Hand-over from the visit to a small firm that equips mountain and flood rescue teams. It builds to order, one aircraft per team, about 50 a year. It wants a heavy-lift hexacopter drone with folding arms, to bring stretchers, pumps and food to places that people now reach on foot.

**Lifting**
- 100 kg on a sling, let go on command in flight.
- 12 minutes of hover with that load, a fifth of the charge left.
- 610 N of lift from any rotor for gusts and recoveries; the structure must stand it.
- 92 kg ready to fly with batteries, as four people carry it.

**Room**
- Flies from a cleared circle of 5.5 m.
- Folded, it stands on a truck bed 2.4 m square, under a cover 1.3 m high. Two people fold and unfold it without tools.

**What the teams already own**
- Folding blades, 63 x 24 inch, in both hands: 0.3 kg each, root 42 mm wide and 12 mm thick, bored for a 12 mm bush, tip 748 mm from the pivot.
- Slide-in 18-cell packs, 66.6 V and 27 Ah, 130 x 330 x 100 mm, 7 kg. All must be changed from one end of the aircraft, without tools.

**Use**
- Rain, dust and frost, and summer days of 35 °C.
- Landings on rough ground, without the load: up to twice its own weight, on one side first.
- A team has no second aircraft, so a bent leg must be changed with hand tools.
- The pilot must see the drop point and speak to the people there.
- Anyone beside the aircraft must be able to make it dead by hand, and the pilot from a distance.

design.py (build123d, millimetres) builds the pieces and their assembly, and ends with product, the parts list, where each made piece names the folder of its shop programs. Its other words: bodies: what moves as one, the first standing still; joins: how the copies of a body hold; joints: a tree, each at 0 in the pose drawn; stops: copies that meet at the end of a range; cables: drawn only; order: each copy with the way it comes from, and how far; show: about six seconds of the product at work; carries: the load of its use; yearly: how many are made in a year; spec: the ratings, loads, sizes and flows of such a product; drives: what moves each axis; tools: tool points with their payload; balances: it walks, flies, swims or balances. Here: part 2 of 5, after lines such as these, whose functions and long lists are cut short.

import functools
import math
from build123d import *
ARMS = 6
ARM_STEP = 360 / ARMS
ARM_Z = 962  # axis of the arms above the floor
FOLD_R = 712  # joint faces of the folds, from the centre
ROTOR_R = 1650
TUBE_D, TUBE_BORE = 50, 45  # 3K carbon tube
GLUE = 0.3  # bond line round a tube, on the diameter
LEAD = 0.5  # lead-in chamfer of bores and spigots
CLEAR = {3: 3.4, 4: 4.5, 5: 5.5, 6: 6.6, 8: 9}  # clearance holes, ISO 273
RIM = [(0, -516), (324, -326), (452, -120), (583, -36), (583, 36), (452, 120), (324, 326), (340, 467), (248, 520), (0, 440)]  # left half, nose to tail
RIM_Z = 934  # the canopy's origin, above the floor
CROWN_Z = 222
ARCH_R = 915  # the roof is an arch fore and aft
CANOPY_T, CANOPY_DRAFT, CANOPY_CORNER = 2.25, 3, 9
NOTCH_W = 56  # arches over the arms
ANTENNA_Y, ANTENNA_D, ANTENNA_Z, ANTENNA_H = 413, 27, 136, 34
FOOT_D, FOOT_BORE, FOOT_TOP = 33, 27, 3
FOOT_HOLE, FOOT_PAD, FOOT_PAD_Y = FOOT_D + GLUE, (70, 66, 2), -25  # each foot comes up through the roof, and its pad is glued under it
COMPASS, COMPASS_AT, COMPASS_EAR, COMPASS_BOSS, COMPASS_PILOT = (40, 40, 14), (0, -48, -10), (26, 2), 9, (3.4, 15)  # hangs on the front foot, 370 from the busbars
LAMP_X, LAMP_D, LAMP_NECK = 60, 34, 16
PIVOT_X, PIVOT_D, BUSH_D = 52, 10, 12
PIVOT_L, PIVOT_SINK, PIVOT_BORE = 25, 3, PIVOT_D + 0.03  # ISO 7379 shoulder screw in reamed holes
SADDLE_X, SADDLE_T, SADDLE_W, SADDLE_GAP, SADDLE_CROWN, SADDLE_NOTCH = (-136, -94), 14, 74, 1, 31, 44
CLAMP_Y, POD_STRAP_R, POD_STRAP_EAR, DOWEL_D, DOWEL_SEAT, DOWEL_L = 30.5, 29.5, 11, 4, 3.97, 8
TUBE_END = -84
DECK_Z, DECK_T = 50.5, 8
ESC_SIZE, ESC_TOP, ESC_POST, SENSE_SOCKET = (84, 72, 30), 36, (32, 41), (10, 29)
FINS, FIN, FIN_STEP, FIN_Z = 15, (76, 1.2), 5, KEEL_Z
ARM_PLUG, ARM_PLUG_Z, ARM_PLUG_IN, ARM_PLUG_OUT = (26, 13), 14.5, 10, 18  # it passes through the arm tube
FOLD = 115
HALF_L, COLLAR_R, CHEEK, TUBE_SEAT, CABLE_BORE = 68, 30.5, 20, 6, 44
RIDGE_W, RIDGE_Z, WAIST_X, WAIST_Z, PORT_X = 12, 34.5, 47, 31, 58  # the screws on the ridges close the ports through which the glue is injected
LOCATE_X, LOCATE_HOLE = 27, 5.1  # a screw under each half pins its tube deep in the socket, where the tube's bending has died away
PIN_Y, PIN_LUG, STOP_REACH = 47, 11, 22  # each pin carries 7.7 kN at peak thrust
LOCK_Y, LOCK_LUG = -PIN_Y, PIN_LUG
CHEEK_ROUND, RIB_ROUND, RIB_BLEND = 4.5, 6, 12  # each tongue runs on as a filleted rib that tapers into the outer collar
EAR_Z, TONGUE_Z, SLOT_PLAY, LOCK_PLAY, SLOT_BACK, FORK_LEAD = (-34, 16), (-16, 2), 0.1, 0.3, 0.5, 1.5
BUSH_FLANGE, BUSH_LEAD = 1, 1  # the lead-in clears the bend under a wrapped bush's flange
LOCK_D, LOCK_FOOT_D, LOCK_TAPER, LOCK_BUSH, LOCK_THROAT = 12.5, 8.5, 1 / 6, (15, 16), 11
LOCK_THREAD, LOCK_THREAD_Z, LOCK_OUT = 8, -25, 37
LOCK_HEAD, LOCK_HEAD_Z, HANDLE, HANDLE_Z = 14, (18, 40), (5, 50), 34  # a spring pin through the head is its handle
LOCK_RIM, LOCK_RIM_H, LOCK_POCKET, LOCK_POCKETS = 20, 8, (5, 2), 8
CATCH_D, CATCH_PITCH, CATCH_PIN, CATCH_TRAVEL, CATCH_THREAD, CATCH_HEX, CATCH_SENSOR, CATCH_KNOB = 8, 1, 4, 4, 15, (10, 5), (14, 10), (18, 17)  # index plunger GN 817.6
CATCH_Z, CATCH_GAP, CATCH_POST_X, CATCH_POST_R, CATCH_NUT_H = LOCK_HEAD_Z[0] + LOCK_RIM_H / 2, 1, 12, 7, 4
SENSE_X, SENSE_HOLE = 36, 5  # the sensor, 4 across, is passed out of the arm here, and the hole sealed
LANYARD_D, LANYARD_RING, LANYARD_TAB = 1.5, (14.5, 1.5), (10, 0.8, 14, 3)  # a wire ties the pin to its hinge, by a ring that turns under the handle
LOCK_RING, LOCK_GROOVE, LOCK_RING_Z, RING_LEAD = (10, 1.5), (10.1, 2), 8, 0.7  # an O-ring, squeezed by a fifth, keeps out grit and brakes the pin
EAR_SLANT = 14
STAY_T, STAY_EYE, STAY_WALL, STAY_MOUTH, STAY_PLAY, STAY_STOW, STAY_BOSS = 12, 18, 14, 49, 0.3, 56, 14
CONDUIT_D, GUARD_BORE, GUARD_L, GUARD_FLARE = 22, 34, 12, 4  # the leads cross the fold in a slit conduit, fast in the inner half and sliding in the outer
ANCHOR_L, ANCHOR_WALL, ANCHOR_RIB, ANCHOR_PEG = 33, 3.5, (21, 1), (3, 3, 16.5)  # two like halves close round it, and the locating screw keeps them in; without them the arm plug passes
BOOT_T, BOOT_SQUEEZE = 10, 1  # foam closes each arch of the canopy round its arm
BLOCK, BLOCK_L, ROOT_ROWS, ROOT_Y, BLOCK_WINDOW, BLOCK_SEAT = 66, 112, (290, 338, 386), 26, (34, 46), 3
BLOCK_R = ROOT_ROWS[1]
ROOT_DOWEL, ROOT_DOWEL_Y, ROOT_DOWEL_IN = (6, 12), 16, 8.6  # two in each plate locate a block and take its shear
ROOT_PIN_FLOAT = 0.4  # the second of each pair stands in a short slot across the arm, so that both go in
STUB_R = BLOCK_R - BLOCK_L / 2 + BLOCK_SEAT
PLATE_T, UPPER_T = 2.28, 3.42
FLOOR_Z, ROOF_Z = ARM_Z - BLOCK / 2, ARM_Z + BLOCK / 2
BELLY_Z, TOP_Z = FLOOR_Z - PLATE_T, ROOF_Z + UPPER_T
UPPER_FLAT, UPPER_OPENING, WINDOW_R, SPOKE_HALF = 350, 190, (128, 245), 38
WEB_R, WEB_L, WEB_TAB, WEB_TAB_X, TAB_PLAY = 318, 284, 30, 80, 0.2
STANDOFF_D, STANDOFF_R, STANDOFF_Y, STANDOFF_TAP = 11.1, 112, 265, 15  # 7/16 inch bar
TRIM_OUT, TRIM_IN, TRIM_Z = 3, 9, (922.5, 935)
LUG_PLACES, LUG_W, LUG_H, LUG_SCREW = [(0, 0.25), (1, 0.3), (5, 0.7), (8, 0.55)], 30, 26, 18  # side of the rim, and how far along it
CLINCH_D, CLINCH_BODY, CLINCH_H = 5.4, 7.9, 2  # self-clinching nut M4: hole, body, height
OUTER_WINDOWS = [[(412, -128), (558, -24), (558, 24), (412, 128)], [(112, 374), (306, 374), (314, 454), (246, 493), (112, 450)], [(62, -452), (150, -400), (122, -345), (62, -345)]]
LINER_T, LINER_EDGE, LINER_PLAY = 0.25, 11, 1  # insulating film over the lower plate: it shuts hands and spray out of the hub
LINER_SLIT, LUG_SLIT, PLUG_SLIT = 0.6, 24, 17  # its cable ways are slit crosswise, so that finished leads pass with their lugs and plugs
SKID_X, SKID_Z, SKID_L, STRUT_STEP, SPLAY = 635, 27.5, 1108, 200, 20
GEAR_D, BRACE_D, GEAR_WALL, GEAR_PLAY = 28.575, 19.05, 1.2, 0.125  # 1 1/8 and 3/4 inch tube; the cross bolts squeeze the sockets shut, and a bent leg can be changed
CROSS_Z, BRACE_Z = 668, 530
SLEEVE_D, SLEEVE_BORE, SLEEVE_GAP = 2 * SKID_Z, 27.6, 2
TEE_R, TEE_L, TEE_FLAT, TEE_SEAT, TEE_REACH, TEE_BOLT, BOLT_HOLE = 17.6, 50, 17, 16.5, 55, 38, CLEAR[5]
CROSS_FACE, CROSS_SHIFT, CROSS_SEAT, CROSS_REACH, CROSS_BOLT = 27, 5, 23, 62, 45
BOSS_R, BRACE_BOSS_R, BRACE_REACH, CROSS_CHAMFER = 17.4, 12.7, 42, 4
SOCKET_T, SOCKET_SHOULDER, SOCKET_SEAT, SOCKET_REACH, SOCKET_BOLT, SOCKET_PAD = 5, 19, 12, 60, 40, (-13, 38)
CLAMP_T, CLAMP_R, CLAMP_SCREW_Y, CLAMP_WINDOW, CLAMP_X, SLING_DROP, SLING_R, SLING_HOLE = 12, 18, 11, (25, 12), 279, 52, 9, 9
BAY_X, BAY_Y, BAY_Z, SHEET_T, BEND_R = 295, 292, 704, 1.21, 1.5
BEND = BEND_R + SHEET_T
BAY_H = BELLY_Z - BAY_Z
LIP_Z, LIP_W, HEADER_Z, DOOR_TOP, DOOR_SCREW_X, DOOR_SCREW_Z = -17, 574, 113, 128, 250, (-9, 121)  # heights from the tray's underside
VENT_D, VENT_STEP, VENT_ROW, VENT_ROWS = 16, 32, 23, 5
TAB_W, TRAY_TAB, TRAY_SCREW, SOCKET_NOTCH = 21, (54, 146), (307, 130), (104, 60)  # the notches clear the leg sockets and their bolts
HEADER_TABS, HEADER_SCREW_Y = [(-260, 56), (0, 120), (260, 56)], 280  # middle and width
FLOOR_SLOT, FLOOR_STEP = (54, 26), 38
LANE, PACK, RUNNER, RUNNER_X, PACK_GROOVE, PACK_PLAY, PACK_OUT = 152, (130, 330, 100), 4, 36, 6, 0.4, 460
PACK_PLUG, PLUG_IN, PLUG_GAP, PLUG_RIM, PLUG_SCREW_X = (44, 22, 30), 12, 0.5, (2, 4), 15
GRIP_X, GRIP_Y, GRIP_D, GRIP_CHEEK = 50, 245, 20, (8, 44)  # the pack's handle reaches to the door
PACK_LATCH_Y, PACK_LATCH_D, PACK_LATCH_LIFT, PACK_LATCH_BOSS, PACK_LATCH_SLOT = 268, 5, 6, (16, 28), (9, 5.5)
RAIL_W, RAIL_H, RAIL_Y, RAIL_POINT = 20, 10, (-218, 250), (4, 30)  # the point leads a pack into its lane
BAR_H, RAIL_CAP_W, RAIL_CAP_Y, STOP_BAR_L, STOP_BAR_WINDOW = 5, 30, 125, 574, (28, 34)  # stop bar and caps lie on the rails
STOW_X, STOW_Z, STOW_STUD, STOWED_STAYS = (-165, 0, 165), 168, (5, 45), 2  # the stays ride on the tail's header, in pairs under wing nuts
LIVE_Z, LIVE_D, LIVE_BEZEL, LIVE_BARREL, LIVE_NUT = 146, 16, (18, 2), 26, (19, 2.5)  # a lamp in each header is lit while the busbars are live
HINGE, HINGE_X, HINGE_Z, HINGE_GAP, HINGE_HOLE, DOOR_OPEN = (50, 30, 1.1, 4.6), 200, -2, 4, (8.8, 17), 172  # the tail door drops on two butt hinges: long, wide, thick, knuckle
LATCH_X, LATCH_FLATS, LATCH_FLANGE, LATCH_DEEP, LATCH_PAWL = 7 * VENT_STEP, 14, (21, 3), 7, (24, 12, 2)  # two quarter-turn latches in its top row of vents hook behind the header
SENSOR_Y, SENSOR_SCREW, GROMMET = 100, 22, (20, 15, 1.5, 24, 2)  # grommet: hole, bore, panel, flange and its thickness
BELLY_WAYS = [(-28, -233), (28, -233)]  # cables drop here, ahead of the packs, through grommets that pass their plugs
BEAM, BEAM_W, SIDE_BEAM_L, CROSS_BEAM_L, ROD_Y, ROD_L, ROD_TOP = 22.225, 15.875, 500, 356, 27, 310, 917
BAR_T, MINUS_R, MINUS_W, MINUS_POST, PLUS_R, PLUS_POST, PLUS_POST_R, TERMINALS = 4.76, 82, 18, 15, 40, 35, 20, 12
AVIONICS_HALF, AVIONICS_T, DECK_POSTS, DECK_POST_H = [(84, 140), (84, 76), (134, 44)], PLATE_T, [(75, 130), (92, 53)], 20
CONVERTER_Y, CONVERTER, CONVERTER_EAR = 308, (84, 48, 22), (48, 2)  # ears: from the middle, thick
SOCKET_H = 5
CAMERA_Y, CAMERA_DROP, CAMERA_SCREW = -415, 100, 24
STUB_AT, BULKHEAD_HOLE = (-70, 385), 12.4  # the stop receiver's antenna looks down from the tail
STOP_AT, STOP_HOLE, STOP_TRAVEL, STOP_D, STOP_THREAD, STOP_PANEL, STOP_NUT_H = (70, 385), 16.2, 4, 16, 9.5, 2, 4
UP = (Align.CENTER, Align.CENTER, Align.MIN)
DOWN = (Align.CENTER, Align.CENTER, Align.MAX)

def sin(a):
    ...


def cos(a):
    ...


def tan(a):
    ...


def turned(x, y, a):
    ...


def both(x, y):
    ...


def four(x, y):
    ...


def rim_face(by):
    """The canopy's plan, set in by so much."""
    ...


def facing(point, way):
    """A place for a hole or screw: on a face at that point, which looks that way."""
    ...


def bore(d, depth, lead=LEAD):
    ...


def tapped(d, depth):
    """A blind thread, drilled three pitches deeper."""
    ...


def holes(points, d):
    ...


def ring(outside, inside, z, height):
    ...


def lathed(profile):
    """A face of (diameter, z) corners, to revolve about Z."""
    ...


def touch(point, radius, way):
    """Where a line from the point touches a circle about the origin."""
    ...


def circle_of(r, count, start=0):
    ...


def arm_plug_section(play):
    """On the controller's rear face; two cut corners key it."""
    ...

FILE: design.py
def make_arm_plug():
    nose, grip = arm_plug_section(0), arm_plug_section(2)
    with BuildPart() as plug:
        extrude(nose, ARM_PLUG_IN - 0.5, dir=(1, 0, 0))
        extrude(grip, ARM_PLUG_OUT, dir=(-1, 0, 0))
    return plug.part


def make_speed_controller():
    (length, width, height), socket = ESC_SIZE, arm_plug_section(0)
    with BuildPart() as unit:
        with BuildSketch(Plane.XY.offset(ESC_TOP)):
            RectangleRounded(length, width, 4)
        extrude(amount=-height)
        with Locations((0, 0, ESC_TOP - height)):
            with GridLocations(0, FIN_STEP, 1, FINS):
                Box(*FIN, ESC_TOP - height - FIN_Z, align=DOWN)
        extrude(socket, ARM_PLUG_IN, dir=(1, 0, 0), mode=Mode.SUBTRACT)
        with Locations((length / 2, 0, ARM_PLUG_Z), (-length / 2, *SENSE_SOCKET)):
            Box(2 * SOCKET_H, 10, 7)  # sockets for the lamp and the catch's sensor
        with BuildSketch(Plane.XY.offset(ESC_TOP)):
            with Locations(*[(x, y - math.copysign(5, y)) for x, y in four(*ESC_POST)]):
                SlotCenterToCenter(10, 9, rotation=90)
            holes(four(*ESC_POST), CLEAR[4])
        extrude(amount=6)
        with BuildSketch(Plane.XY.offset(ESC_TOP)):
            with Locations(*four(*ESC_POST)):
                Circle(4.4)
            holes(four(*ESC_POST), CLEAR[4])
        extrude(amount=DECK_Z - ESC_TOP)
    return unit.part


def make_lamp():
    with BuildPart() as lamp:
        Cylinder(LAMP_D / 2, 7, align=DOWN)
        fillet(lamp.edges().group_by(Axis.Z)[0], 4)
        Cylinder(LAMP_NECK / 2, 6, align=UP)
    return lamp.part


# ================================================================ arms and folds
STUB_L = FOLD_R - TUBE_SEAT - STUB_R
ARM_L = ROTOR_R + TUBE_END - FOLD_R - TUBE_SEAT


def carbon_tube(length, pins):
    """Along +X from the origin; pins: where it is pierced, from which side, and how wide."""
    with BuildPart() as tube:
        with BuildSketch(Plane.YZ):
            Circle(TUBE_D / 2)
            Circle(TUBE_BORE / 2, mode=Mode.SUBTRACT)
        extrude(amount=length)
        for x, way, d in pins:
            with Locations(facing((x, 0, 0), way)):
                Cylinder(d / 2, TUBE_D, align=UP, mode=Mode.SUBTRACT)
    return tube.part


def make_arm_stub():
    return carbon_tube(STUB_L, [(BLOCK_R - STUB_R, (0, -1, 0), LOCATE_HOLE), (FOLD_R - LOCATE_X - STUB_R, (0, 0, -1), LOCATE_HOLE)])


def make_arm_tube():
    in_socket = [(LOCATE_X - TUBE_SEAT, (0, 0, -1), LOCATE_HOLE), (SENSE_X - TUBE_SEAT, (0, 0, 1), SENSE_HOLE)]
    return carbon_tube(ARM_L, in_socket + [(ARM_L + x - TUBE_END, (0, 0, 1), DOWEL_D + 0.1) for x in SADDLE_X])


def collar_section(x):
    """The tube socket, drawn up to a ridge above and below."""
    foot = touch((RIDGE_W / 2, RIDGE_Z), COLLAR_R, -1)
    half = [(foot[0], -foot[1]), foot, (RIDGE_W / 2, RIDGE_Z)]
    with BuildSketch(Plane.YZ.offset(x)) as section:
        Circle(COLLAR_R)
        Polygon(*half, *[(-y, z) for y, z in half[::-1]], (-RIDGE_W / 2, -RIDGE_Z), (RIDGE_W / 2, -RIDGE_Z), align=None)
    return section.sketch


def cheek_section(y0, y1, z0, z1, blend):
    """The collar at the joint face, with a bar across it that carries the lugs."""
    with BuildSketch(Plane.YZ) as section:
        Circle(COLLAR_R)
        with Locations((y0, z0)):
            Rectangle(y1 - y0, z1 - z0, align=(Align.MIN, Align.MIN))
        fillet(section.vertices().filter_by(lambda v: abs(math.hypot(v.X, v.Y) - COLLAR_R) < 0.01), blend)
    return section.sketch


def socket_cuts(way):
    """Waist, tube seat, cable way, glue ports and locating thread of a hinge half whose collar runs that way along X."""
    with Locations(*[(way * (CHEEK + WAIST_X) / 2, 0, s * (WAIST_Z + 5)) for s in (1, -1)]):
        Box(WAIST_X - CHEEK, 2 * COLLAR_R, 10, mode=Mode.SUBTRACT)
    with Locations(facing((way * HALF_L, 0, 0), (way, 0, 0))):
        bore(TUBE_D + GLUE, HALF_L - TUBE_SEAT)
    with Locations(facing((0, 0, 0), (-way, 0, 0))):
        bore(CABLE_BORE, HALF_L, 1)
    with Locations((way * PORT_X, 0, 0)):
        Cylinder(5 / 2, 2 * RIDGE_Z, mode=Mode.SUBTRACT)
    with Locations((way * LOCATE_X, 0, 0)):
        Cylinder(5 / 2, RIDGE_Z, align=DOWN, mode=Mode.SUBTRACT)


PIN_SLOT = (TONGUE_Z[0] - BUSH_FLANGE - SLOT_PLAY, TONGUE_Z[1] + BUSH_FLANGE + SLOT_PLAY)
LOCK_SLOT = (TONGUE_Z[0] - LOCK_PLAY, TONGUE_Z[1] + LOCK_PLAY)
FORKS = [(PIN_Y, PIN_LUG, PIN_SLOT), (LOCK_Y, LOCK_LUG, LOCK_SLOT)]
LOCK_BUSH_Z = TONGUE_Z[1] - LOCK_BUSH[1]


def fork_section(y, lug, slot):
    """The slot between two ears, drawn on its floor, which stops the folded arm."""
    with BuildSketch(Plane.YZ.offset(-lug - SLOT_BACK)) as section:
        with Locations((y + math.copysign(lug - 4, y), sum(slot) / 2)):
            RectangleRounded(4 * lug, slot[1] - slot[0], 3.5)
    return section.sketch


def fork_mouth(y, lug, slot):
    """The lead-in on both ears."""
    with BuildSketch(Plane.XZ.offset(-y)) as section:
        Polygon((lug - FORK_LEAD, slot[0]), (lug, slot[0] - FORK_LEAD), (lug, slot[1] + FORK_LEAD), (lug - FORK_LEAD, slot[1]), align=None)
    return section.sketch


def ears_plan():
    """The fold pin's ears run out along the stop, and are slanted to clear the folded collar."""
    slant = FOLD - 90
    corners = [(PIN_LUG, -PIN_LUG), (PIN_LUG, (EAR_SLANT - PIN_LUG * cos(slant)) / sin(slant)), ((EAR_SLANT - STOP_REACH * sin(slant)) / cos(slant), STOP_REACH)]
    with BuildSketch(Plane.XY.offset(EAR_Z[0])) as plan:
        with Locations((0, PIN_Y)):
            Polygon(*corners, (-PIN_LUG, STOP_REACH), (-PIN_LUG, -PIN_LUG), align=None)
        fillet(plan.vertices().filter_by(lambda v: v.X > 0), PIN_LUG - 4)
        with Locations((0, LOCK_Y)):
            RectangleRounded(2 * LOCK_LUG, 2 * LOCK_LUG, LOCK_LUG - 3)
    return plan.sketch


def make_inner_hinge():
    collar, cheek, ears = collar_section(-CHEEK), cheek_section(LOCK_Y - LOCK_LUG, PIN_Y + STOP_REACH, *EAR_Z, CHEEK_ROUND), ears_plan()
    with BuildPart() as half:
        extrude(collar, HALF_L - CHEEK, dir=(-1, 0, 0))
        extrude(cheek, CHEEK, dir=(-1, 0, 0))
        extrude(ears, EAR_Z[1] - EAR_Z[0], dir=(0, 0, 1))
        for y, lug, slot in FORKS:
            extrude(fork_section(y, lug, slot), 3 * lug, dir=(1, 0, 0), mode=Mode.SUBTRACT)
            extrude(fork_mouth(y, lug, slot), 2 * lug, both=True, mode=Mode.SUBTRACT)
        socket_cuts(-1)
        with Locations((0, PIN_Y, EAR_Z[1])):
            bore(PIVOT_BORE, EAR_Z[1] - EAR_Z[0], 0.3)
        with Locations((0, LOCK_Y, EAR_Z[1])):
            Cone(LOCK_D / 2, LOCK_D / 2 + RING_LEAD, RING_LEAD / tan(30), align=DOWN, mode=Mode.SUBTRACT)
            Hole(LOCK_D / 2, EAR_Z[1] - TONGUE_Z[1])
            Hole(LOCK_FOOT_D / 2, EAR_Z[1] - LOCK_THREAD_Z)
            Hole(LOCK_THREAD / 2)
    return half.part


def rib_section():
    return cheek_section(LOCK_Y - LOCK_LUG, PIN_Y + PIN_LUG, *TONGUE_Z, RIB_ROUND)


def post_section():
    """The ribs' section, with the post for the catch standing on the lock's side."""
    ribs, foot = rib_section(), (-LOCK_LUG, TONGUE_Z[1] - CATCH_Z)
    with BuildSketch(Plane.YZ) as section:
        add(Plane.YZ.to_local_coords(ribs))
        with Locations((LOCK_Y, CATCH_Z)):
            Circle(CATCH_POST_R)
            Polygon(foot, (CATCH_POST_R, foot[1]), (CATCH_POST_R, 0), touch(foot, CATCH_POST_R, -1), align=None)
        fillet(section.vertices().sort_by_distance((LOCK_Y + CATCH_POST_R, TONGUE_Z[1], 0))[0], CATCH_PIN + 0.2)
    return section.sketch


def outer_plan():
    """Both tongues, and the ribs that they taper into. The rib behind the fold pin lands flat on the fork's floor."""
    x, y = turned(PIN_LUG + SLOT_BACK, 0, 180 - FOLD)
    horn, end = (x, PIN_Y + y), x + (PIN_Y + y - COLLAR_R) * tan(180 - FOLD)
    with BuildSketch(Plane.XY.offset(-RIDGE_Z)) as plan:
        with Locations((0, PIN_Y), (0, LOCK_Y)):
            RectangleRounded(2 * PIN_LUG, 2 * PIN_LUG, PIN_LUG - 3)
        with Locations((0, PIN_Y)):
            Rectangle(2 * PIN_LUG, 2 * PIN_LUG, align=UP[1:], mode=Mode.SUBTRACT)
            Circle(PIN_LUG)
        Polygon((0, LOCK_Y - LOCK_LUG), (CHEEK, LOCK_Y - LOCK_LUG), (end, -COLLAR_R), *both(HALF_L, -COLLAR_R), (end, COLLAR_R), horn, (0, PIN_Y + PIN_LUG), align=None)
        fillet(plan.vertices().filter_by(lambda v: abs(v.X - end) < 0.01), RIB_BLEND)
    return plan.sketch


def make_outer_hinge():
    collar, ribs, post, plan = collar_section(CHEEK), rib_section(), post_section(), outer_plan()
    with BuildPart() as half:
        extrude(ribs, HALF_L, dir=(1, 0, 0))
        extrude(collar, HALF_L - CHEEK, dir=(1, 0, 0))
        extrude(post.moved(Pos(CATCH_POST_X, 0)), CHEEK - CATCH_POST_X, dir=(1, 0, 0))
        with Locations((0, 0, TONGUE_Z[0])):
            Box(PIN_LUG, 2 * (PIN_Y + PIN_LUG), TONGUE_Z[1] - TONGUE_Z[0], align=(Align.MAX, Align.CENTER, Align.MIN))
        extrude(plan, 2 * RIDGE_Z, dir=(0, 0, 1), mode=Mode.INTERSECT)
        socket_cuts(1)
        with Locations((0, PIN_Y, TONGUE_Z[1]), facing((0, PIN_Y, TONGUE_Z[0]), (0, 0, -1))):
            bore(BUSH_D, TONGUE_Z[1] - TONGUE_Z[0], BUSH_LEAD)
        with Locations((0, LOCK_Y, TONGUE_Z[1])):
            bore(*LOCK_BUSH)
            Hole(LOCK_THROAT / 2, TONGUE_Z[1] - TONGUE_Z[0])
        with Locations(facing((CHEEK, LOCK_Y, CATCH_Z), (1, 0, 0))):
            Cylinder(CATCH_D / 2, CHEEK - CATCH_POST_X, align=DOWN, mode=Mode.SUBTRACT)
        with Locations((SENSE_X, 0, 0)):
            Cylinder(SENSE_HOLE / 2, RIDGE_Z, align=UP, mode=Mode.SUBTRACT)
    return half.part


LOCK_SHANK, LOCK_FOOT = LOCK_D - 0.05, LOCK_FOOT_D - 0.05
LOCK_TIP, LOCK_NECK, LOCK_RELIEF = EAR_Z[0], LOCK_THREAD_Z + 1.5, (6.2, 2.5)
RIM_TOP = LOCK_HEAD_Z[0] + LOCK_RIM_H
LOCK_CROWN = [(LOCK_RIM, RIM_TOP), (LOCK_HEAD + 2 * LEAD, RIM_TOP), (LOCK_HEAD, RIM_TOP + LEAD), (LOCK_HEAD, LOCK_HEAD_Z[1])]
POCKET_PLACES = [facing((x, y, CATCH_Z), (x, y, 0)) for x, y in circle_of(LOCK_RIM / 2, LOCK_POCKETS)]
LOCK_CONE = [(LOCK_SHANK - LOCK_TAPER * LOCK_BUSH[1], LOCK_BUSH_Z), (LOCK_SHANK, TONGUE_Z[1])]


def lock_shank(stock=0.0):
    """Lower journal, taper and upper journal, with grinding stock."""
    return [(d + stock, z) for d, z in [(LOCK_FOOT, LOCK_NECK + 0.5), (LOCK_FOOT, LOCK_BUSH_Z - 1), *LOCK_CONE, (LOCK_SHANK, LOCK_HEAD_Z[0] - 1)]]


def lock_side(stock=0.0):
    """The lock pin from its tip to the top of its head."""
    screw = [(LOCK_THREAD - 1.6, LOCK_TIP), (LOCK_THREAD, LOCK_TIP + 0.8), (LOCK_THREAD, LOCK_NECK)]
    return screw + lock_shank(stock) + [(LOCK_HEAD, LOCK_HEAD_Z[0]), (LOCK_RIM, LOCK_HEAD_Z[0])] + LOCK_CROWN


def make_lock_pin():
    section = lathed([(0, LOCK_TIP)] + lock_side() + [(0, LOCK_HEAD_Z[1])])
    grooves = [ring(LOCK_HEAD, d, top - width, width) for (d, width), top in ((LOCK_RELIEF, LOCK_NECK), (LOCK_GROOVE, LOCK_RING_Z + LOCK_GROOVE[1] / 2))]
    with BuildPart() as pin:
        revolve(section, Axis.Z)
        add(grooves, mode=Mode.SUBTRACT)
        with Locations(facing((0, 0, HANDLE_Z), (1, 0, 0))):
            Cylinder(HANDLE[0] / 2, 2 * LOCK_HEAD, mode=Mode.SUBTRACT)
        with Locations(*POCKET_PLACES):
            Cylinder(LOCK_POCKET[0] / 2, LOCK_POCKET[1], align=DOWN, mode=Mode.SUBTRACT)
    return pin.part


CATCH_X = LOCK_RIM / 2 + CATCH_GAP + CATCH_THREAD  # the underside of its hexagon
CATCH_OUT = CATCH_GAP + LOCK_POCKET[1]  # the pin stands out so far in a pocket: further with no lock pin there, less on its rim


def make_catch_body():
    with BuildPart() as body:
        Cylinder(CATCH_D / 2, CATCH_THREAD, align=DOWN)
        chamfer(body.edges().group_by(Axis.Z)[0], 0.6 * CATCH_PITCH)
        with BuildSketch():
            RegularPolygon(CATCH_HEX[0] / 2, 6, major_radius=False)
        extrude(amount=CATCH_HEX[1])
        with Locations((0, 0, CATCH_HEX[1])):
            Cylinder(CATCH_SENSOR[0] / 2, CATCH_SENSOR[1], align=UP)
        Hole(CATCH_PIN / 2 + 0.03)
    return body.part


def make_catch_pin():
    across, high = CATCH_KNOB
    tip, low = -CATCH_THREAD - CATCH_OUT, CATCH_HEX[1] + CATCH_SENSOR[1] + CATCH_TRAVEL - CATCH_OUT
    section = lathed([(0, tip), (CATCH_PIN - 0.6, tip), (CATCH_PIN, tip + 0.3), (CATCH_PIN, low), (0.6 * across, low), (0.6 * across, low + 0.3 * high), (across, low + 0.6 * high), (across, low + 0.8 * high),
                      (0.6 * across, low + high), (0, low + high)])
    with BuildPart() as pin:
        revolve(section, Axis.Z)
    return pin.part


def make_lanyard_tab():
    width, thick, reach, barrel = LANYARD_TAB
    return ring_terminal(width, thick, reach, barrel, CLEAR[5])


def stay_reach():
    """From the next arm's lock pin to the axis of a folded tube."""
    x, y = turned(FOLD_R, LOCK_Y, ARM_STEP)
    return PIN_Y - turned(x - FOLD_R, y - PIN_Y, 90 - FOLD)[0]


STAY_L = round(stay_reach())


def make_arm_stay():
    """The origin is on the lock pin's axis, and the folded tube lies along Y. The hook's mouth springs over the tube."""
    height, hook = TONGUE_Z[1] - TONGUE_Z[0], TUBE_D / 2 + STAY_PLAY
    with BuildPart() as stay:
        with BuildSketch(Plane.XZ) as side:
            with Locations((0, TONGUE_Z[0])):
                Rectangle(STAY_L, height, align=(Align.MIN, Align.MIN))
            with Locations((STAY_L, 0)):
                Circle(hook + STAY_WALL)
                Circle(hook, mode=Mode.SUBTRACT)
                Polygon((-STAY_MOUTH / 2, 0), (-STAY_MOUTH / 2, -hook / 2), (-TUBE_D, -2 * TUBE_D), (TUBE_D, -2 * TUBE_D), (STAY_MOUTH / 2, -hook / 2), (STAY_MOUTH / 2, 0), align=None, mode=Mode.SUBTRACT)
            split(bisect_by=Plane.ZX.offset(TONGUE_Z[0]))
            fillet(side.vertices().filter_by(lambda v: abs(v.Y - TONGUE_Z[1]) < 0.01 and v.X > 1), STAY_WALL)
        extrude(amount=STAY_T / 2, both=True)
        with Locations((0, 0, TONGUE_Z[1])):
            Cylinder(STAY_EYE / 2, height, align=DOWN)
            bore(LOCK_D + STAY_PLAY, height)
        with Locations(facing((STAY_STOW, 0, sum(TONGUE_Z) / 2), (0, 1, 0))):  # stowed, it is screwed down here
            Cylinder(STAY_BOSS / 2, STAY_EYE)
            Hole(CLEAR[5] / 2)
    return stay.part


LOCK_BUSH_FIT = LOCK_BUSH[0] + 0.03
LOCK_BUSH_SIDE = [(LOCK_BUSH_FIT - 2 * LEAD, LOCK_BUSH_Z), (LOCK_BUSH_FIT, LOCK_BUSH_Z + LEAD), (LOCK_BUSH_FIT, TONGUE_Z[1])]


def make_lock_bush():
    section = lathed(LOCK_BUSH_SIDE + LOCK_CONE[::-1])
    with BuildPart() as bush:
        revolve(section, Axis.Z)
    return bush.part


def make_lock_handle():
    d, length = HANDLE
    with BuildPart() as pin:
        Cylinder(d / 2, length)
        chamfer(pin.edges().filter_by(GeomType.CIRCLE), 0.4)
        Hole(d / 2 - 1)
        Box(d, 0.6, length, align=(Align.MIN, Align.CENTER, Align.CENTER), mode=Mode.SUBTRACT)
    return pin.part


def conduit_ring(inside):
    """Lies flush in a half's cable way, with a bell mouth toward the joint."""
    with BuildPart() as part:
        Cylinder((CABLE_BORE - GLUE) / 2, GUARD_L, align=DOWN)
        chamfer(part.edges().group_by(Axis.Z)[0], LEAD)
        Hole(inside / 2)
        mouths = part.edges().filter_by(GeomType.CIRCLE).filter_by(lambda e: e.radius < inside / 2 + 0.1).sort_by(Axis.Z)
        fillet(mouths[0], GUARD_FLARE / 2)
        fillet(mouths[1], GUARD_FLARE)
    return part.part


def make_conduit_anchor():
    """One half, on the +Y side: its rib lies in a corrugation of the conduit, and its peg in the other half's hole."""
    mouth, outside, (peg, reach, at) = conduit_ring(CONDUIT_D + GLUE), CABLE_BORE - GLUE, ANCHOR_PEG
    skirt, rib = ring(outside, outside - 2 * ANCHOR_WALL, -ANCHOR_L, ANCHOR_L - GUARD_L / 2), ring(CONDUIT_D + 2, ANCHOR_RIB[0], -GUARD_L * 2 / 3, ANCHOR_RIB[1])
    with BuildPart() as half:
        add([mouth, skirt, rib])
        chamfer(half.edges().group_by(Axis.Z)[0].sort_by(SortBy.RADIUS)[-1], LEAD)
        split(bisect_by=Plane.ZX)
        with Locations(facing((at, 0, -GUARD_L / 2), (0, -1, 0))):
            Cylinder(peg / 2, reach, align=UP)
        with Locations(facing((-at, 0, -GUARD_L / 2), (0, -1, 0))):
            bore(peg + GLUE, reach + LEAD)
        with Locations(facing((0, 0, LEAD - LOCATE_X), (0, 1, 0))):
            Cylinder(CLEAR[5] / 2, outside, align=UP, mode=Mode.SUBTRACT)
    return half.part


def make_fold_guard():
    return conduit_ring(GUARD_BORE)


def make_arm_boot():
    radius = NOTCH_W / 2 + BOOT_SQUEEZE
    with BuildPart() as boot:
        with BuildSketch():
            Circle(radius)
            Rectangle(2 * radius, radius, align=DOWN[1:])
            split(bisect_by=Plane.ZX.offset(TRIM_Z[1] - ARM_Z))
            Circle(TUBE_D / 2 - BOOT_SQUEEZE / 2, mode=Mode.SUBTRACT)
        extrude(amount=BOOT_T)
    return boot.part


def round_ring(inside, cord):
    with BuildPart() as part:
        Torus((inside + cord) / 2, cord / 2)
    return part.part


def make_lock_ring():
    return round_ring(*LOCK_RING)


def make_lanyard_ring():
    return round_ring(*LANYARD_RING)


ROOT_HOLES = [p for r in ROOT_ROWS for p in both(r - BLOCK_R, ROOT_Y)]
ROOT_PINS, ROOT_PIN_SEAT, ROOT_PIN_HOLE = both(ROOT_ROWS[2] - BLOCK_R, ROOT_DOWEL_Y), ROOT_DOWEL[0] - 0.03, ROOT_DOWEL[0] + 0.03

def make_root_block():
    with BuildPart() as block:
        Box(BLOCK_L, BLOCK, BLOCK)
        for plane in (Plane.XY, Plane.XZ):
            with BuildSketch(plane):
                with GridLocations(ROOT_ROWS[1] - ROOT_ROWS[0], 0, 2, 1):
                    RectangleRounded(*BLOCK_WINDOW, 7)
            extrude(amount=BLOCK, both=True, mode=Mode.SUBTRACT)
        with Locations(facing((BLOCK_L / 2, 0, 0), (1, 0, 0))):
            bore(TUBE_D + GLUE, BLOCK_L - BLOCK_SEAT)
        with Locations(facing((-BLOCK_L / 2, 0, 0), (-1, 0, 0))):
            bore(CABLE_BORE, BLOCK_L, 1)
        with Locations(*[facing((x, y, s * BLOCK / 2), (0, 0, s)) for x, y in ROOT_HOLES for s in (1, -1)]):
            tapped(6, 14)
        with Locations(*[facing((x, y, s * BLOCK / 2), (0, 0, s)) for x, y in ROOT_PINS for s in (1, -1)]):
            bore(ROOT_PIN_SEAT, ROOT_DOWEL_IN, 0.3)
        with Locations(facing((0, -BLOCK / 2, 0), (0, -1, 0))):
            Cylinder(5 / 2, BLOCK / 2, align=DOWN, mode=Mode.SUBTRACT)
    return block.part


# ================================================================ hub
ARM_ANGLES = [k * ARM_STEP for k in range(ARMS)]
GAP_ANGLES = [a + ARM_STEP / 2 for a in ARM_ANGLES]
ROOT_SCREWS = [turned(x + BLOCK_R, y, a) for a in ARM_ANGLES for x, y in ROOT_HOLES]
ROOT_DOWELS = [turned(x + BLOCK_R, y, a) for a in ARM_ANGLES for x, y in ROOT_PINS]
BEAM_X, BEAM_Y = turned(ROOT_ROWS[0], -ROOT_Y, ARM_STEP)  # the side beams hang on the nearest root screws
SOCKET_X = SKID_X - (BELLY_Z - SKID_Z) * tan(SPLAY)
SOCKET_HOLES = [p for r in ROOT_ROWS[:2] for p in both(r, ROOT_Y)]
SOCKET_SCREWS = [(s * x, s * (y + k * STRUT_STEP)) for s in (1, -1) for k in (-1, 0, 1) for x, y in SOCKET_HOLES]
LEG_STANDOFFS = four(ROOT_ROWS[0], STRUT_STEP - ROOT_Y)
FREE_STANDOFFS = circle_of(STANDOFF_R, ARMS, ARM_STEP / 4) + both(0, STANDOFF_Y)
SOCKET_NUTS = [p for p in SOCKET_SCREWS if abs(p[1]) > ROOT_Y and p not in LEG_STANDOFFS]
MINUS_POSTS, PLUS_POSTS = circle_of(MINUS_R, 3, ARM_STEP / 4), circle_of(PLUS_POST_R, 3, ARM_STEP / 4)
BAY_SCREWS = four(*TRAY_SCREW)
HEADER_SCREWS = [p for x, _ in HEADER_TABS for p in both(x, HEADER_SCREW_Y)]
CAMERA_SCREWS = [(x, CAMERA_Y + y) for x, y in four(CAMERA_SCREW, CAMERA_SCREW)]


def module_screws(size):
    return [(s * (size[0] / 2 - 8), s * (size[1] / 2 - 8)) for s in (1, -1)]


CONVERTER_SCREWS = four(CONVERTER_EAR[0], CONVERTER_Y)
DECK_SCREWS = [p for post in DECK_POSTS for p in four(*post)]


def lug_places():
    """On the rim, with +Y inward."""
    places = []
    for side, part in LUG_PLACES:
        (x0, y0), (x1, y1) = RIM[side], RIM[side + 1]
        x, y, a = x0 + part * (x1 - x0), y0 + part * (y1 - y0), math.degrees(math.atan2(y1 - y0, x1 - x0))
        places += [Location((x, y, 0), a), Location((-x, y, 0), -a)]
    return places


LUG_SCREWS = [tuple((place * Pos(0, LUG_SCREW)).position)[:2] for place in lug_places()]


def hub_cut_outs():
    """What both plates have: windows between the arms, slots for the webs, holes for root blocks and standoffs."""
    near, far = ((r, r * tan(ARM_STEP / 2) - SPOKE_HALF / cos(ARM_STEP / 2)) for r in WINDOW_R)
    with BuildSketch() as window:
        Polygon(*both(*far)[::-1], *both(*near), align=None)
        fillet(window.vertices(), 12)
        with Locations(*both(WEB_R, WEB_TAB_X)):
            Rectangle(PLATE_T + TAB_PLAY, WEB_TAB + 2 * TAB_PLAY)
    with BuildSketch() as cuts:
        with PolarLocations(0, ARMS, ARM_STEP / 2):
            add(window.sketch)
        with Locations(*ROOT_SCREWS, *FREE_STANDOFFS, *LEG_STANDOFFS):
            Circle(CLEAR[6] / 2)
        with PolarLocations(BLOCK_R, ARMS):
            with Locations(ROOT_PINS[0]):
                Circle(ROOT_PIN_HOLE / 2)
            with Locations(ROOT_PINS[1]):
                SlotCenterToCenter(ROOT_PIN_FLOAT, ROOT_PIN_HOLE, rotation=90)
    return cuts.sketch


def make_lower_plate():
    outline, cuts = rim_face(1), hub_cut_outs()
    with BuildSketch() as windows:
        for corners in OUTER_WINDOWS:
            Polygon(*corners, align=None)
        fillet(windows.vertices(), 12)
        mirror(about=Plane.YZ)
    with BuildPart() as plate:
        with BuildSketch():
            add(outline)
            add([cuts, windows.sketch], mode=Mode.SUBTRACT)
            holes(SOCKET_NUTS + four(BEAM_X, ROD_Y), CLEAR[6])
            holes(MINUS_POSTS + PLUS_POSTS, CLEAR[5])
            holes(BAY_SCREWS + HEADER_SCREWS, CLINCH_D)
            holes(LUG_SCREWS + CAMERA_SCREWS, CLEAR[4])
            holes([(0, CAMERA_Y), STOP_AT], STOP_HOLE)
            holes([STUB_AT], BULKHEAD_HOLE)
        extrude(amount=PLATE_T)
    return plate.part


PACK_ANGLES, PACK_RISE, PACK_LEAD_D = [210, 150, 30, 330], (176, 156), 11.5  # where each pack's plus and minus leads come up
PACK_SIGNAL_WAYS, LIVE_WAYS = [(x, 185) for x in (-47, -30, 30, 47)], both(0, 232)


def slit_ways(places, d, slit):
    """Round ways in the liner, each with a cross of slits."""
    with Locations(*places):
        Circle(d / 2, mode=Mode.SUBTRACT)
        for a in (45, -45):
            SlotOverall(slit, LINER_SLIT, rotation=a, mode=Mode.SUBTRACT)


def make_hub_liner():
    outline = rim_face(LINER_EDGE)
    with BuildPart() as liner:
        with BuildSketch():
            add(outline)
            with PolarLocations(BLOCK_R, ARMS):
                Rectangle(BLOCK_L + LINER_PLAY, BLOCK + LINER_PLAY, mode=Mode.SUBTRACT)
            with PolarLocations(0, ARMS, ARM_STEP / 2):
                with Locations(*both(WEB_R, WEB_TAB_X)):
                    Rectangle(PLATE_T + LINER_PLAY, WEB_TAB + LINER_PLAY, mode=Mode.SUBTRACT)
            with Locations(*lug_places()):
                Rectangle(LUG_W + 2 * LINER_PLAY, 2 * (LUG_SCREW + 7 + LINER_PLAY), mode=Mode.SUBTRACT)
            holes(BAY_SCREWS + HEADER_SCREWS + CAMERA_SCREWS, 9)
            holes(FREE_STANDOFFS + LEG_STANDOFFS + SOCKET_NUTS + four(BEAM_X, ROD_Y), 13)
            holes(MINUS_POSTS + PLUS_POSTS, 15)
            holes([STOP_AT, STUB_AT], 22)
            slit_ways([Location(turned(r, 0, a), a) for a in PACK_ANGLES for r in PACK_RISE], PACK_LEAD_D + 4 * LINER_PLAY, LUG_SLIT)
            slit_ways(BELLY_WAYS + [(0, CAMERA_Y)], 12, LUG_SLIT)
            slit_ways(PACK_SIGNAL_WAYS + LIVE_WAYS, 6, PLUG_SLIT)
        extrude(amount=LINER_T)
    return liner.part


def make_upper_plate():
    cuts = hub_cut_outs()
    with BuildPart() as plate:
        with BuildSketch() as plan:
            RegularPolygon(UPPER_FLAT, ARMS, major_radius=False)
            with PolarLocations(0, ARMS):
                Rectangle(BLOCK_R + BLOCK_L / 2 + 6, 2 * SPOKE_HALF, align=(Align.MIN, Align.CENTER))
            RegularPolygon(BLOCK_R + BLOCK_L / 2 + 3, ARMS, major_radius=False, rotation=ARM_STEP / 2, mode=Mode.INTERSECT)
            fillet(plan.vertices(), 5)
            add(cuts, mode=Mode.SUBTRACT)
            holes([(0, 0)], UPPER_OPENING)
            holes(DECK_SCREWS, CLEAR[4])
            holes(CONVERTER_SCREWS, CLINCH_D)
        extrude(amount=UPPER_T)
    return plate.part


def make_side_web():
    with BuildPart() as web:
        with BuildSketch():
            Rectangle(WEB_L, BLOCK - 2 * LINER_T)
            with GridLocations(2 * WEB_TAB_X, 0, 2, 1):
                Rectangle(WEB_TAB, BLOCK + 2 * PLATE_T - TAB_PLAY)
            with GridLocations(WEB_L / 4 - 2, 0, 4, 1):
                SlotOverall(58, 44, mode=Mode.SUBTRACT)
        extrude(amount=PLATE_T)
    return web.part


def make_standoff():
    with BuildPart() as post:
        Cylinder(STANDOFF_D / 2, BLOCK, align=UP)
        with Locations((0, 0, BLOCK), facing((0, 0, 0), (0, 0, -1))):
            tapped(6, STANDOFF_TAP)
    return post.part


def make_edge_trim():
    outside, inside, edge = rim_face(-TRIM_OUT), rim_face(TRIM_IN), rim_face(1)
    with BuildPart() as trim:
        with BuildSketch(Plane.XY.offset(TRIM_Z[0] - BELLY_Z)):
            add(outside)
            add(inside, mode=Mode.SUBTRACT)
        extrude(amount=TRIM_Z[1] - TRIM_Z[0])
        extrude(edge, PLATE_T, dir=(0, 0, 1), mode=Mode.SUBTRACT)
    return trim.part


def make_canopy_lug():
    foot, step = FLOOR_Z - RIM_Z, TRIM_Z[1] - RIM_Z + 1
    back = [(CANOPY_T / cos(CANOPY_DRAFT) + z * tan(CANOPY_DRAFT), z) for z in (LUG_H, step)]
    with BuildPart() as lug:
        with BuildSketch(Plane.YZ):
            Polygon(*back, (TRIM_IN + 1, step), (TRIM_IN + 1, foot), (LUG_SCREW + 7, foot), (LUG_SCREW + 7, 9), (8, LUG_H), align=None)
        extrude(amount=LUG_W / 2, both=True)
        with Locations(facing((0, LUG_SCREW, foot), (0, 0, -1))):
            Cylinder(5 / 2, 10, align=DOWN, mode=Mode.SUBTRACT)  # for an M4 heat-set insert
    return lug.part


COMPASS_SCREWS = [(s * COMPASS_EAR[0], *COMPASS_AT[1:]) for s in (1, -1)]


def make_antenna_foot():
    arch_axis, ceiling, height = Location((0, -ANTENNA_Y, CROWN_Z - ARCH_R - ANTENNA_Z), (0, 90, 0)), ARCH_R - CANOPY_T, 30
    with BuildPart() as neck:
        Cylinder(FOOT_D / 2, height, align=DOWN)
        with Locations(arch_axis):
            Cylinder(ceiling - FOOT_PAD[2], 2 * FOOT_PAD[0], mode=Mode.SUBTRACT)
    with BuildPart() as foot:
        with BuildSketch():
            with Locations((0, FOOT_PAD_Y)):
                RectangleRounded(*FOOT_PAD[:2], 8)
        extrude(amount=height, both=True)
        with Locations(arch_axis):
            Cylinder(ceiling - FOOT_PAD[2], 2 * FOOT_PAD[0], mode=Mode.SUBTRACT)
        with Locations(*COMPASS_SCREWS):
            Cylinder(COMPASS_BOSS / 2, height, align=UP)
        with Locations(arch_axis):
            Cylinder(ceiling, 2 * FOOT_PAD[0], mode=Mode.INTERSECT)
        add(neck.part)
        with Locations(*COMPASS_SCREWS):
            Cylinder(COMPASS_PILOT[0] / 2, COMPASS_PILOT[1], align=UP, mode=Mode.SUBTRACT)
        with Locations((0, 0, -FOOT_TOP)):
            Cylinder(FOOT_BORE / 2, height, align=DOWN, mode=Mode.SUBTRACT)
        Hole(BULKHEAD_HOLE / 2)
    return foot.part


def make_antenna():
    with BuildPart() as antenna:
        Cylinder(ANTENNA_D / 2, ANTENNA_H, align=UP)
        fillet(antenna.edges().group_by(Axis.Z)[-1], 3)
        Cylinder(12 / 2, 12, align=DOWN)
    return antenna.part


# ================================================================ landing gear
GEAR_BORE = GEAR_D + GEAR_PLAY


def up_strut(z):
    """How far along a strut, from the skid's axis, that height lies."""
    return (z - SKID_Z) / cos(SPLAY)


STRUT_L = up_strut(BELLY_Z) - SOCKET_SEAT - TEE_SEAT
CROSS_L = 2 * (SKID_X - (CROSS_Z - SKID_Z) * tan(SPLAY) - CROSS_SEAT)
BRACE_L = STRUT_STEP - 2 * TEE_SEAT
STRUT_BOLTS = [(TEE_BOLT - TEE_SEAT, "X"), (up_strut(BRACE_Z) - TEE_SEAT, "X"), (up_strut(CROSS_Z) - TEE_SEAT, "Y"), (STRUT_L + SOCKET_SEAT - SOCKET_BOLT, "Y")]
CROSS_BOLTS = [(z, "Y") for z in (CROSS_BOLT - CROSS_SEAT, CROSS_L + CROSS_SEAT - CROSS_BOLT)]
SKID_BOLTS = [(SKID_L / 2 + k * STRUT_STEP, "Y") for k in (-1, 0, 1)]
END_SLEEVE_L = SKID_L / 2 - STRUT_STEP - TEE_L / 2 - SLEEVE_GAP
MID_SLEEVE_L = STRUT_STEP - TEE_L - 2 * SLEEVE_GAP


def gear_tube(d, length, bolts=()):
    with BuildPart() as tube:
        with BuildSketch():
            Circle(d / 2)
            Circle(d / 2 - GEAR_WALL, mode=Mode.SUBTRACT)
        extrude(amount=length)
        for z, across in bolts:
            with Locations(facing((0, 0, z), (across == "X", across == "Y", 0))):
                Cylinder(BOLT_HOLE / 2, 2 * d, mode=Mode.SUBTRACT)
    return tube.part


def make_strut():
    return gear_tube(GEAR_D, STRUT_L, STRUT_BOLTS)


def make_cross_tube():
    return gear_tube(GEAR_D, CROSS_L, CROSS_BOLTS)


def make_skid():
    return gear_tube(GEAR_D, SKID_L, SKID_BOLTS)


def make_brace():
    return gear_tube(BRACE_D, BRACE_L)


def make_end_sleeve():
    return ring(SLEEVE_D, SLEEVE_BORE, 0, END_SLEEVE_L)


def make_mid_sleeve():
    return ring(SLEEVE_D, SLEEVE_BORE, 0, MID_SLEEVE_L)


def make_skid_plug():
    with BuildPart() as plug:
        Cylinder(GEAR_D / 2, 4, align=UP)
        fillet(plug.edges().group_by(Axis.Z)[-1], 1.6)
        Cylinder(GEAR_D / 2 - GEAR_WALL + 0.4, 13, align=DOWN)  # squeezed into the tube
        Cylinder(GEAR_D / 2 - GEAR_WALL - 2, 13, align=DOWN, mode=Mode.SUBTRACT)
    return plug.part


def branch(way, face, seat, reach, radius, tube, bolt=None):
    """A tube socket that stands that way from the origin, with two flats for its cross bolt."""
    plane = Plane((0, 0, 0), x_dir=(0, 1, 0), z_dir=way)
    with BuildSketch(plane.offset(face)) as boss:
        Circle(radius)
        Rectangle(2 * TEE_FLAT, 3 * radius, mode=Mode.INTERSECT)
    extrude(boss.sketch, reach - face, dir=way)
    with Locations(plane.offset(reach)):
        bore(tube + GEAR_PLAY, reach - seat)
    if bolt:
        with Locations(facing(Vector(way) * bolt, (0, 1, 0))):
            Cylinder(BOLT_HOLE / 2, 4 * radius, mode=Mode.SUBTRACT)


def tee_body(lean=0, face=TEE_R, shift=0, square=False):
    """The part of a fitting round the through tube, along Z: round behind, flat toward the branch."""
    with BuildPart() as body:
        with BuildSketch(Plane.XY.offset(shift)) as section:
            if square:
                Rectangle(2 * TEE_R, 2 * TEE_R)
                chamfer(section.vertices(), CROSS_CHAMFER)
            else:
                Circle(TEE_R)
                Rectangle(3 * TEE_R, 2 * TEE_R, align=(Align.MIN, Align.CENTER))
        extrude(amount=TEE_L / 2, both=True)
        if not square:
            split(bisect_by=Plane((face * cos(lean), 0, face * sin(lean)), z_dir=(cos(lean), 0, sin(lean))), keep=Keep.BOTTOM)
        with Locations(*[facing((0, 0, shift + s * TEE_L / 2), (0, 0, s)) for s in (1, -1)]):
            bore(GEAR_BORE, TEE_L)
        Cylinder(BOLT_HOLE / 2, 4 * TEE_R, rotation=(90, 0, 0), mode=Mode.SUBTRACT)
    return body.part


def make_skid_tee():
    body = tee_body()
    with BuildPart() as tee:
        add(body)
        branch((1, 0, 0), TEE_R, TEE_SEAT, TEE_REACH, BOSS_R, GEAR_D, TEE_BOLT)
    return tee.part


def make_cross_tee():
    body = tee_body(SPLAY, CROSS_FACE, CROSS_SHIFT)
    with BuildPart() as tee:
        add(body)
        branch((cos(SPLAY), 0, sin(SPLAY)), CROSS_FACE, CROSS_SEAT, CROSS_REACH, BOSS_R, GEAR_D, CROSS_BOLT)
    return tee.part


def make_brace_tee():
    body = tee_body()
    with BuildPart() as tee:
        add(body)
        branch((1, 0, 0), TEE_R, TEE_SEAT, BRACE_REACH, BRACE_BOSS_R, BRACE_D)
    return tee.part


def make_brace_cross():
    body = tee_body(square=True)
    with BuildPart() as cross:
        add(body)
        for s in (1, -1):
            branch((s, 0, 0), TEE_R, TEE_SEAT, BRACE_REACH, BRACE_BOSS_R, BRACE_D)
    return cross.part


SOCKET_BOLTS = [(x - SOCKET_X, y) for x, y in SOCKET_HOLES]
SOCKET_MIDDLE, SOCKET_FLANGE = sum(ROOT_ROWS[:2]) / 2 - SOCKET_X, (ROOT_ROWS[1] - ROOT_ROWS[0] + 16, 2 * ROOT_Y + 16)
DOWN_STRUT = (sin(SPLAY), 0, -cos(SPLAY))


def socket_pad(end):
    with BuildSketch() as pad:
        with Locations((SOCKET_PAD[0], 0)):
            Rectangle(end - SOCKET_PAD[0], SOCKET_PAD[1], align=(Align.MIN, Align.CENTER))
        fillet(pad.vertices().group_by(Axis.X)[0], 3)
    return pad.sketch


def make_leg_socket():
    pad = socket_pad(SOCKET_MIDDLE + SOCKET_FLANGE[0] / 2)
    with BuildPart() as socket:
        extrude(pad, SOCKET_REACH, dir=(0, 0, -1))
        split(bisect_by=Plane(Vector(DOWN_STRUT) * SOCKET_SHOULDER, z_dir=DOWN_STRUT), keep=Keep.BOTTOM)
        with BuildSketch():
            with Locations((SOCKET_MIDDLE, 0)):
                RectangleRounded(*SOCKET_FLANGE, 8)
            holes(SOCKET_BOLTS, CLEAR[6])
        extrude(amount=-SOCKET_T)
        branch(DOWN_STRUT, SOCKET_SHOULDER, SOCKET_SEAT, SOCKET_REACH, BOSS_R, GEAR_D, SOCKET_BOLT)
    return socket.part


def clamp_cuts(thick):
    """The bore for the cross tube, a window over it, and two threads for the floor's screws."""
    with Locations(facing((thick / 2, 0, 0), (1, 0, 0))):
        bore(GEAR_BORE, thick)
    with Locations(facing((0, 0, CLAMP_WINDOW[0]), (1, 0, 0))):
        Cylinder(CLAMP_WINDOW[1] / 2, thick, mode=Mode.SUBTRACT)
    with Locations(*[(x, y, BAY_Z - CROSS_Z) for x, y in both(0, CLAMP_SCREW_Y)]):
        tapped(4, 11)


def tube_clamp(sling):
    """Carries the bay on a cross tube, along X; with a sling lug below, a hanging load can be steadied from it."""
    top = BAY_Z - CROSS_Z
    with BuildPart() as clamp:
        with BuildSketch(Plane.YZ):
            Circle(CLAMP_R)
            Rectangle(2 * CLAMP_R, top, align=UP[1:])
            if sling:
                y, z = touch((0, -SLING_DROP * CLAMP_R / (CLAMP_R - SLING_R)), CLAMP_R, 1)
                tip = (y * SLING_R / CLAMP_R, z * SLING_R / CLAMP_R - SLING_DROP)
                Polygon((y, z), (-y, z), (-tip[0], tip[1]), tip, align=None)
                with Locations((0, -SLING_DROP)):
                    Circle(SLING_R)
                holes([(0, -SLING_DROP)], SLING_HOLE)
        extrude(amount=CLAMP_T / 2, both=True)
        clamp_cuts(CLAMP_T)
    return clamp.part


def make_tray_clamp():
    return tube_clamp(False)


def make_sling_clamp():
    return tube_clamp(True)


# ================================================================ bay
TRAY_CLAMPS = [(s * CLAMP_X, k * STRUT_STEP) for k in (-1, 0, 1) for s in (1, -1)] + both(0, STRUT_STEP) + [(s * LANE, 0) for s in (1, -1)]
SLING_CLAMPS = four(LANE, STRUT_STEP)
EDGE_SCREWS = [(x, y + s * CLAMP_SCREW_Y) for x, y in TRAY_CLAMPS if abs(x) == CLAMP_X for s in (1, -1)]
RAIL_HOLES = [k * STRUT_STEP + s * CLAMP_SCREW_Y for k in (1, 0, -1) for s in (1, -1)]
RAIL_SCREWS = [(k * LANE, y) for k in (-1, 0, 1) for y in RAIL_HOLES]
LANES = [(k - 1.5) * LANE for k in range(4)]
PACK_LATCHES = [(x + GRIP_X, PACK_LATCH_Y) for x in LANES]
PLUG_Y, PLUG_Z = -PACK[1] / 2 - PLUG_GAP - PACK_PLUG[2] / 2, RAIL_H + BAR_H + PLUG_RIM[1] + PACK_PLUG[1] / 2  # the middle of a plug's body
PLUG_SCREWS = [(x + s * PLUG_SCREW_X, PLUG_Y) for x in LANES for s in (1, -1)]
SENSOR_SCREWS = [(x + s * SENSOR_SCREW, y) for x, y in four(LANE, SENSOR_Y) for s in (1, -1)]
STOP_BAR_POSTS, CAP_SCREWS = [p for p in EDGE_SCREWS if p[1] in RAIL_HOLES[-2:]], [p for p in RAIL_SCREWS if p[1] in RAIL_HOLES[:2]]
STOP_BAR_SCREWS = [p for p in RAIL_SCREWS if p[1] in RAIL_HOLES[-2:]] + STOP_BAR_POSTS
LIP_Y = (-BAY_Y, BAY_Y + SHEET_T)  # the tail's lip is flush with its door
LIP_HOLES, TAIL_DOOR_HOLES = ([(x + s * HINGE_HOLE[1], HINGE_Z + way * HINGE_HOLE[0]) for x in (HINGE_X, -HINGE_X) for s in (1, -1)] for way in (-1, 1))
WALL_TOP = BAY_H - BEND
DOOR_Z = (LIP_Z + DOOR_TOP) / 2


def bent_strip(plane, corners):
    """The section of a bent sheet, from the corners of its middle line."""
    with BuildSketch(plane) as section:
        with BuildLine():
            FilletPolyline(*corners, radius=BEND_R + SHEET_T / 2)
        trace(line_width=SHEET_T)
    return section.sketch


def floor_cut_outs():
    with BuildSketch() as cuts:
        with Locations(*EDGE_SCREWS, *RAIL_SCREWS, *SENSOR_SCREWS):
            Circle(CLEAR[4] / 2)
        with Locations(*PACK_LATCHES):
            SlotOverall(*PACK_LATCH_SLOT)
        with Locations(*both(0, ROD_Y)):
            Circle(5)
        with Locations(*BELLY_WAYS):
            Circle(GROMMET[0] / 2)
        with Locations(*[(x, 0) for x in LANES]):
            with GridLocations(0, FLOOR_STEP, 1, 8):
                SlotOverall(*FLOOR_SLOT)
            with GridLocations(0, 470, 1, 2):
                SlotOverall(*FLOOR_SLOT)
    return cuts.sketch


def make_bay_tray():
    half = SHEET_T / 2
    side = [(BAY_X - half, half), (BAY_X - half, BAY_H - half), (BAY_X + TAB_W, BAY_H - half)]
    across = bent_strip(Plane.XZ, [(-x, z) for x, z in side[::-1]] + side)
    along = bent_strip(Plane.YZ, [(LIP_Y[0] + half, LIP_Z), (LIP_Y[0] + half, half), (LIP_Y[1] - half, half), (LIP_Y[1] - half, LIP_Z)])
    cuts = floor_cut_outs()
    with BuildPart() as tray:
        extrude(across, BAY_Y - BEND, both=True)
        with BuildSketch(Plane.XY.offset(WALL_TOP)):  # only four tabs of the top flanges are left
            Rectangle(3 * BAY_X, 3 * BAY_Y)
            with Locations(*both(0, sum(TRAY_TAB) / 2)):
                Rectangle(3 * BAY_X, TRAY_TAB[1] - TRAY_TAB[0], mode=Mode.SUBTRACT)
            with Locations(*BAY_SCREWS):
                Circle(CLEAR[4] / 2)
        extrude(amount=2 * BEND, mode=Mode.SUBTRACT)
        with BuildSketch(Plane.YZ):
            with Locations(*[(k * STRUT_STEP, WALL_TOP) for k in (-1, 0, 1)]):
                RectangleRounded(SOCKET_NOTCH[0], 2 * SOCKET_NOTCH[1], 6)
        extrude(amount=2 * BAY_X, both=True, mode=Mode.SUBTRACT)
        extrude(along, LIP_W / 2, both=True)
        with BuildSketch():
            add(cuts)
        extrude(amount=SHEET_T, mode=Mode.SUBTRACT)
        with BuildSketch(Plane.XZ):
            with Locations(*[(s * DOOR_SCREW_X, DOOR_SCREW_Z[0]) for s in (1, -1)]):
                Circle(CLINCH_D / 2)
        extrude(amount=2 * BAY_Y, mode=Mode.SUBTRACT)
        with BuildSketch(Plane.XZ):
            with Locations(*LIP_HOLES):
                Circle(CLEAR[3] / 2)
        extrude(amount=-2 * BAY_Y, mode=Mode.SUBTRACT)
    return tray.part


def make_bay_header():
    half = SHEET_T / 2
    section = bent_strip(Plane.YZ, [(BAY_Y - half, HEADER_Z), (BAY_Y - half, BAY_H - half), (BAY_Y - TAB_W, BAY_H - half)])
    with BuildPart() as header:
        extrude(section, BAY_X, both=True)
        with BuildSketch(Plane.XY.offset(WALL_TOP)):
            Rectangle(3 * BAY_X, 3 * BAY_Y)
            for x, width in HEADER_TABS:
                with Locations((x, HEADER_SCREW_Y)):
                    Rectangle(width, 4 * TAB_W, mode=Mode.SUBTRACT)
                    Circle(CLEAR[4] / 2)
        extrude(amount=2 * BEND, mode=Mode.SUBTRACT)
        with BuildSketch(Plane.XZ):
            with Locations(*[(s * DOOR_SCREW_X, DOOR_SCREW_Z[1]) for s in (1, -1)]):
                Circle(CLINCH_D / 2)
            with Locations(*[(x, STOW_Z) for x in STOW_X]):
                Circle(STOW_STUD[0] / 2)
            with Locations((0, LIVE_Z)):
                Circle(STOP_HOLE / 2)
        extrude(amount=2 * BAY_Y, both=True, mode=Mode.SUBTRACT)
    return header.part


def door(bottom, fixings, d):
    """A vented panel from that height up, with holes of that size for its screws."""
    count = int(2 * BAY_X / VENT_STEP) - 1
    with BuildPart() as panel:
        with BuildSketch():
            with Locations((0, (DOOR_TOP + bottom) / 2 - DOOR_Z)):
                RectangleRounded(2 * BAY_X, DOOR_TOP - bottom, 3)
            holes([(x, z - DOOR_Z) for x, z in fixings], d)
            for row in range(VENT_ROWS):
                y = (row - (VENT_ROWS - 1) / 2) * VENT_ROW
                if DOOR_Z + y - VENT_D > bottom:
                    with Locations((0, y)):
                        with GridLocations(VENT_STEP, 0, count + row % 2, 1):
                            Circle(VENT_D / 2, mode=Mode.SUBTRACT)
        extrude(amount=SHEET_T)
    return panel.part


DOOR_FIXINGS = [(s * DOOR_SCREW_X, z) for z in DOOR_SCREW_Z for s in (1, -1)]
LATCHES = [(s * LATCH_X, DOOR_Z + (VENT_ROWS - 1) / 2 * VENT_ROW) for s in (1, -1)]


def make_bay_door():
    return door(LIP_Z, DOOR_FIXINGS, CLEAR[4])


def make_tail_door():
    panel = door(HINGE_Z + HINGE_GAP, TAIL_DOOR_HOLES, CLEAR[3])
    with BuildPart() as part:
        add(panel)
        with Locations(*[(x, z - DOOR_Z) for x, z in LATCHES]):
            with GridLocations(LATCH_FLATS + 2.2, 0, 2, 1):
                Box(2, VENT_D, SHEET_T, align=UP)  # flats keep each latch from turning
    return part.part


def hinge_leaf(side, knuckles):
    """One leaf of a five-knuckle butt hinge, which lies on z = 0 with its pin along X."""
    length, width, thick, knuckle = HINGE
    pitch, reach = length / 5, knuckle / 2 + 0.2
    with BuildPart() as leaf:
        with Locations((0, side * (width / 2 + reach) / 2)):
            Box(length, width / 2 - reach, thick, align=UP)
        for k in knuckles:
            wide = pitch - 0.15 * (abs(k) < 2)
            with Locations((k * pitch, side * reach / 2)):
                Box(wide, reach, thick, align=UP)
            with Locations(facing((k * pitch, 0, knuckle / 2), (1, 0, 0))):
                Cylinder(knuckle / 2, wide)
        with Locations(*[(s * HINGE_HOLE[1], side * HINGE_HOLE[0], thick) for s in (1, -1)]):
            Hole(3.3 / 2)
        with Locations(facing((0, 0, knuckle / 2), (1, 0, 0))):
            Cylinder(1.2 if side < 0 else 1.23, length, mode=Mode.ADD if side < 0 else Mode.SUBTRACT)  # the pin
    return leaf.part


def make_tray_leaf():
    return hinge_leaf(-1, (-2, 0, 2))


def make_door_leaf():
    return hinge_leaf(1, (-1, 1))


def make_latch_body():
    with BuildPart() as body:
        with BuildSketch():
            Circle(VENT_D / 2)
            Rectangle(LATCH_FLATS, VENT_D, mode=Mode.INTERSECT)
        extrude(amount=-LATCH_DEEP)
        Cylinder(LATCH_FLANGE[0] / 2, LATCH_FLANGE[1], align=UP)
        chamfer(body.edges().group_by(Axis.Z)[-1], 1)
        Hole(8.1 / 2)
    return body.part


def make_latch_nut():
    return ring(LATCH_FLANGE[0], VENT_D, -SHEET_T - 4, 4)


def make_latch_knob():
    with BuildPart() as knob:
        with BuildSketch(Plane.XY.offset(LATCH_FLANGE[1] + 0.1)):
            Circle(7)
            SlotOverall(30, 6, rotation=90)
        extrude(amount=12)
        with Locations((0, 0, LATCH_FLANGE[1] + 0.1)):
            Cylinder(8 / 2, LATCH_FLANGE[1] + LATCH_DEEP + LATCH_PAWL[2] + 0.2, align=DOWN)
    return knob.part


def make_latch_pawl():
    """Cranked forward to the header's inner face; its bevels draw the door shut."""
    (reach, width, thick), back, front = LATCH_PAWL, -LATCH_DEEP - 0.1, -2 * SHEET_T
    with BuildPart() as pawl:
        with BuildSketch(Plane.YZ):
            knee = LATCH_FLANGE[0] / 2 + 1
            Polygon((-width / 2, back), (knee, back), (knee, front), (reach, front), (reach, front - thick), (knee + thick, front - thick), (knee + thick, back - thick), (-width / 2, back - thick), align=None)
        extrude(amount=width / 2, both=True)
        chamfer(pawl.edges().filter_by(Axis.Y).group_by(Axis.Z)[-1], thick / 2)
        Cylinder(8 / 2, 3 * LATCH_DEEP, mode=Mode.SUBTRACT)
    return pawl.part


def pointed_strip(width, start):
    """The corners of a strip from that place to the rails' point at the tail."""
    half = [(width / 2, start), (width / 2, RAIL_Y[1] - RAIL_POINT[1]), (RAIL_POINT[0] / 2, RAIL_Y[1])]
    return half + [(-x, y) for x, y in half[::-1]]
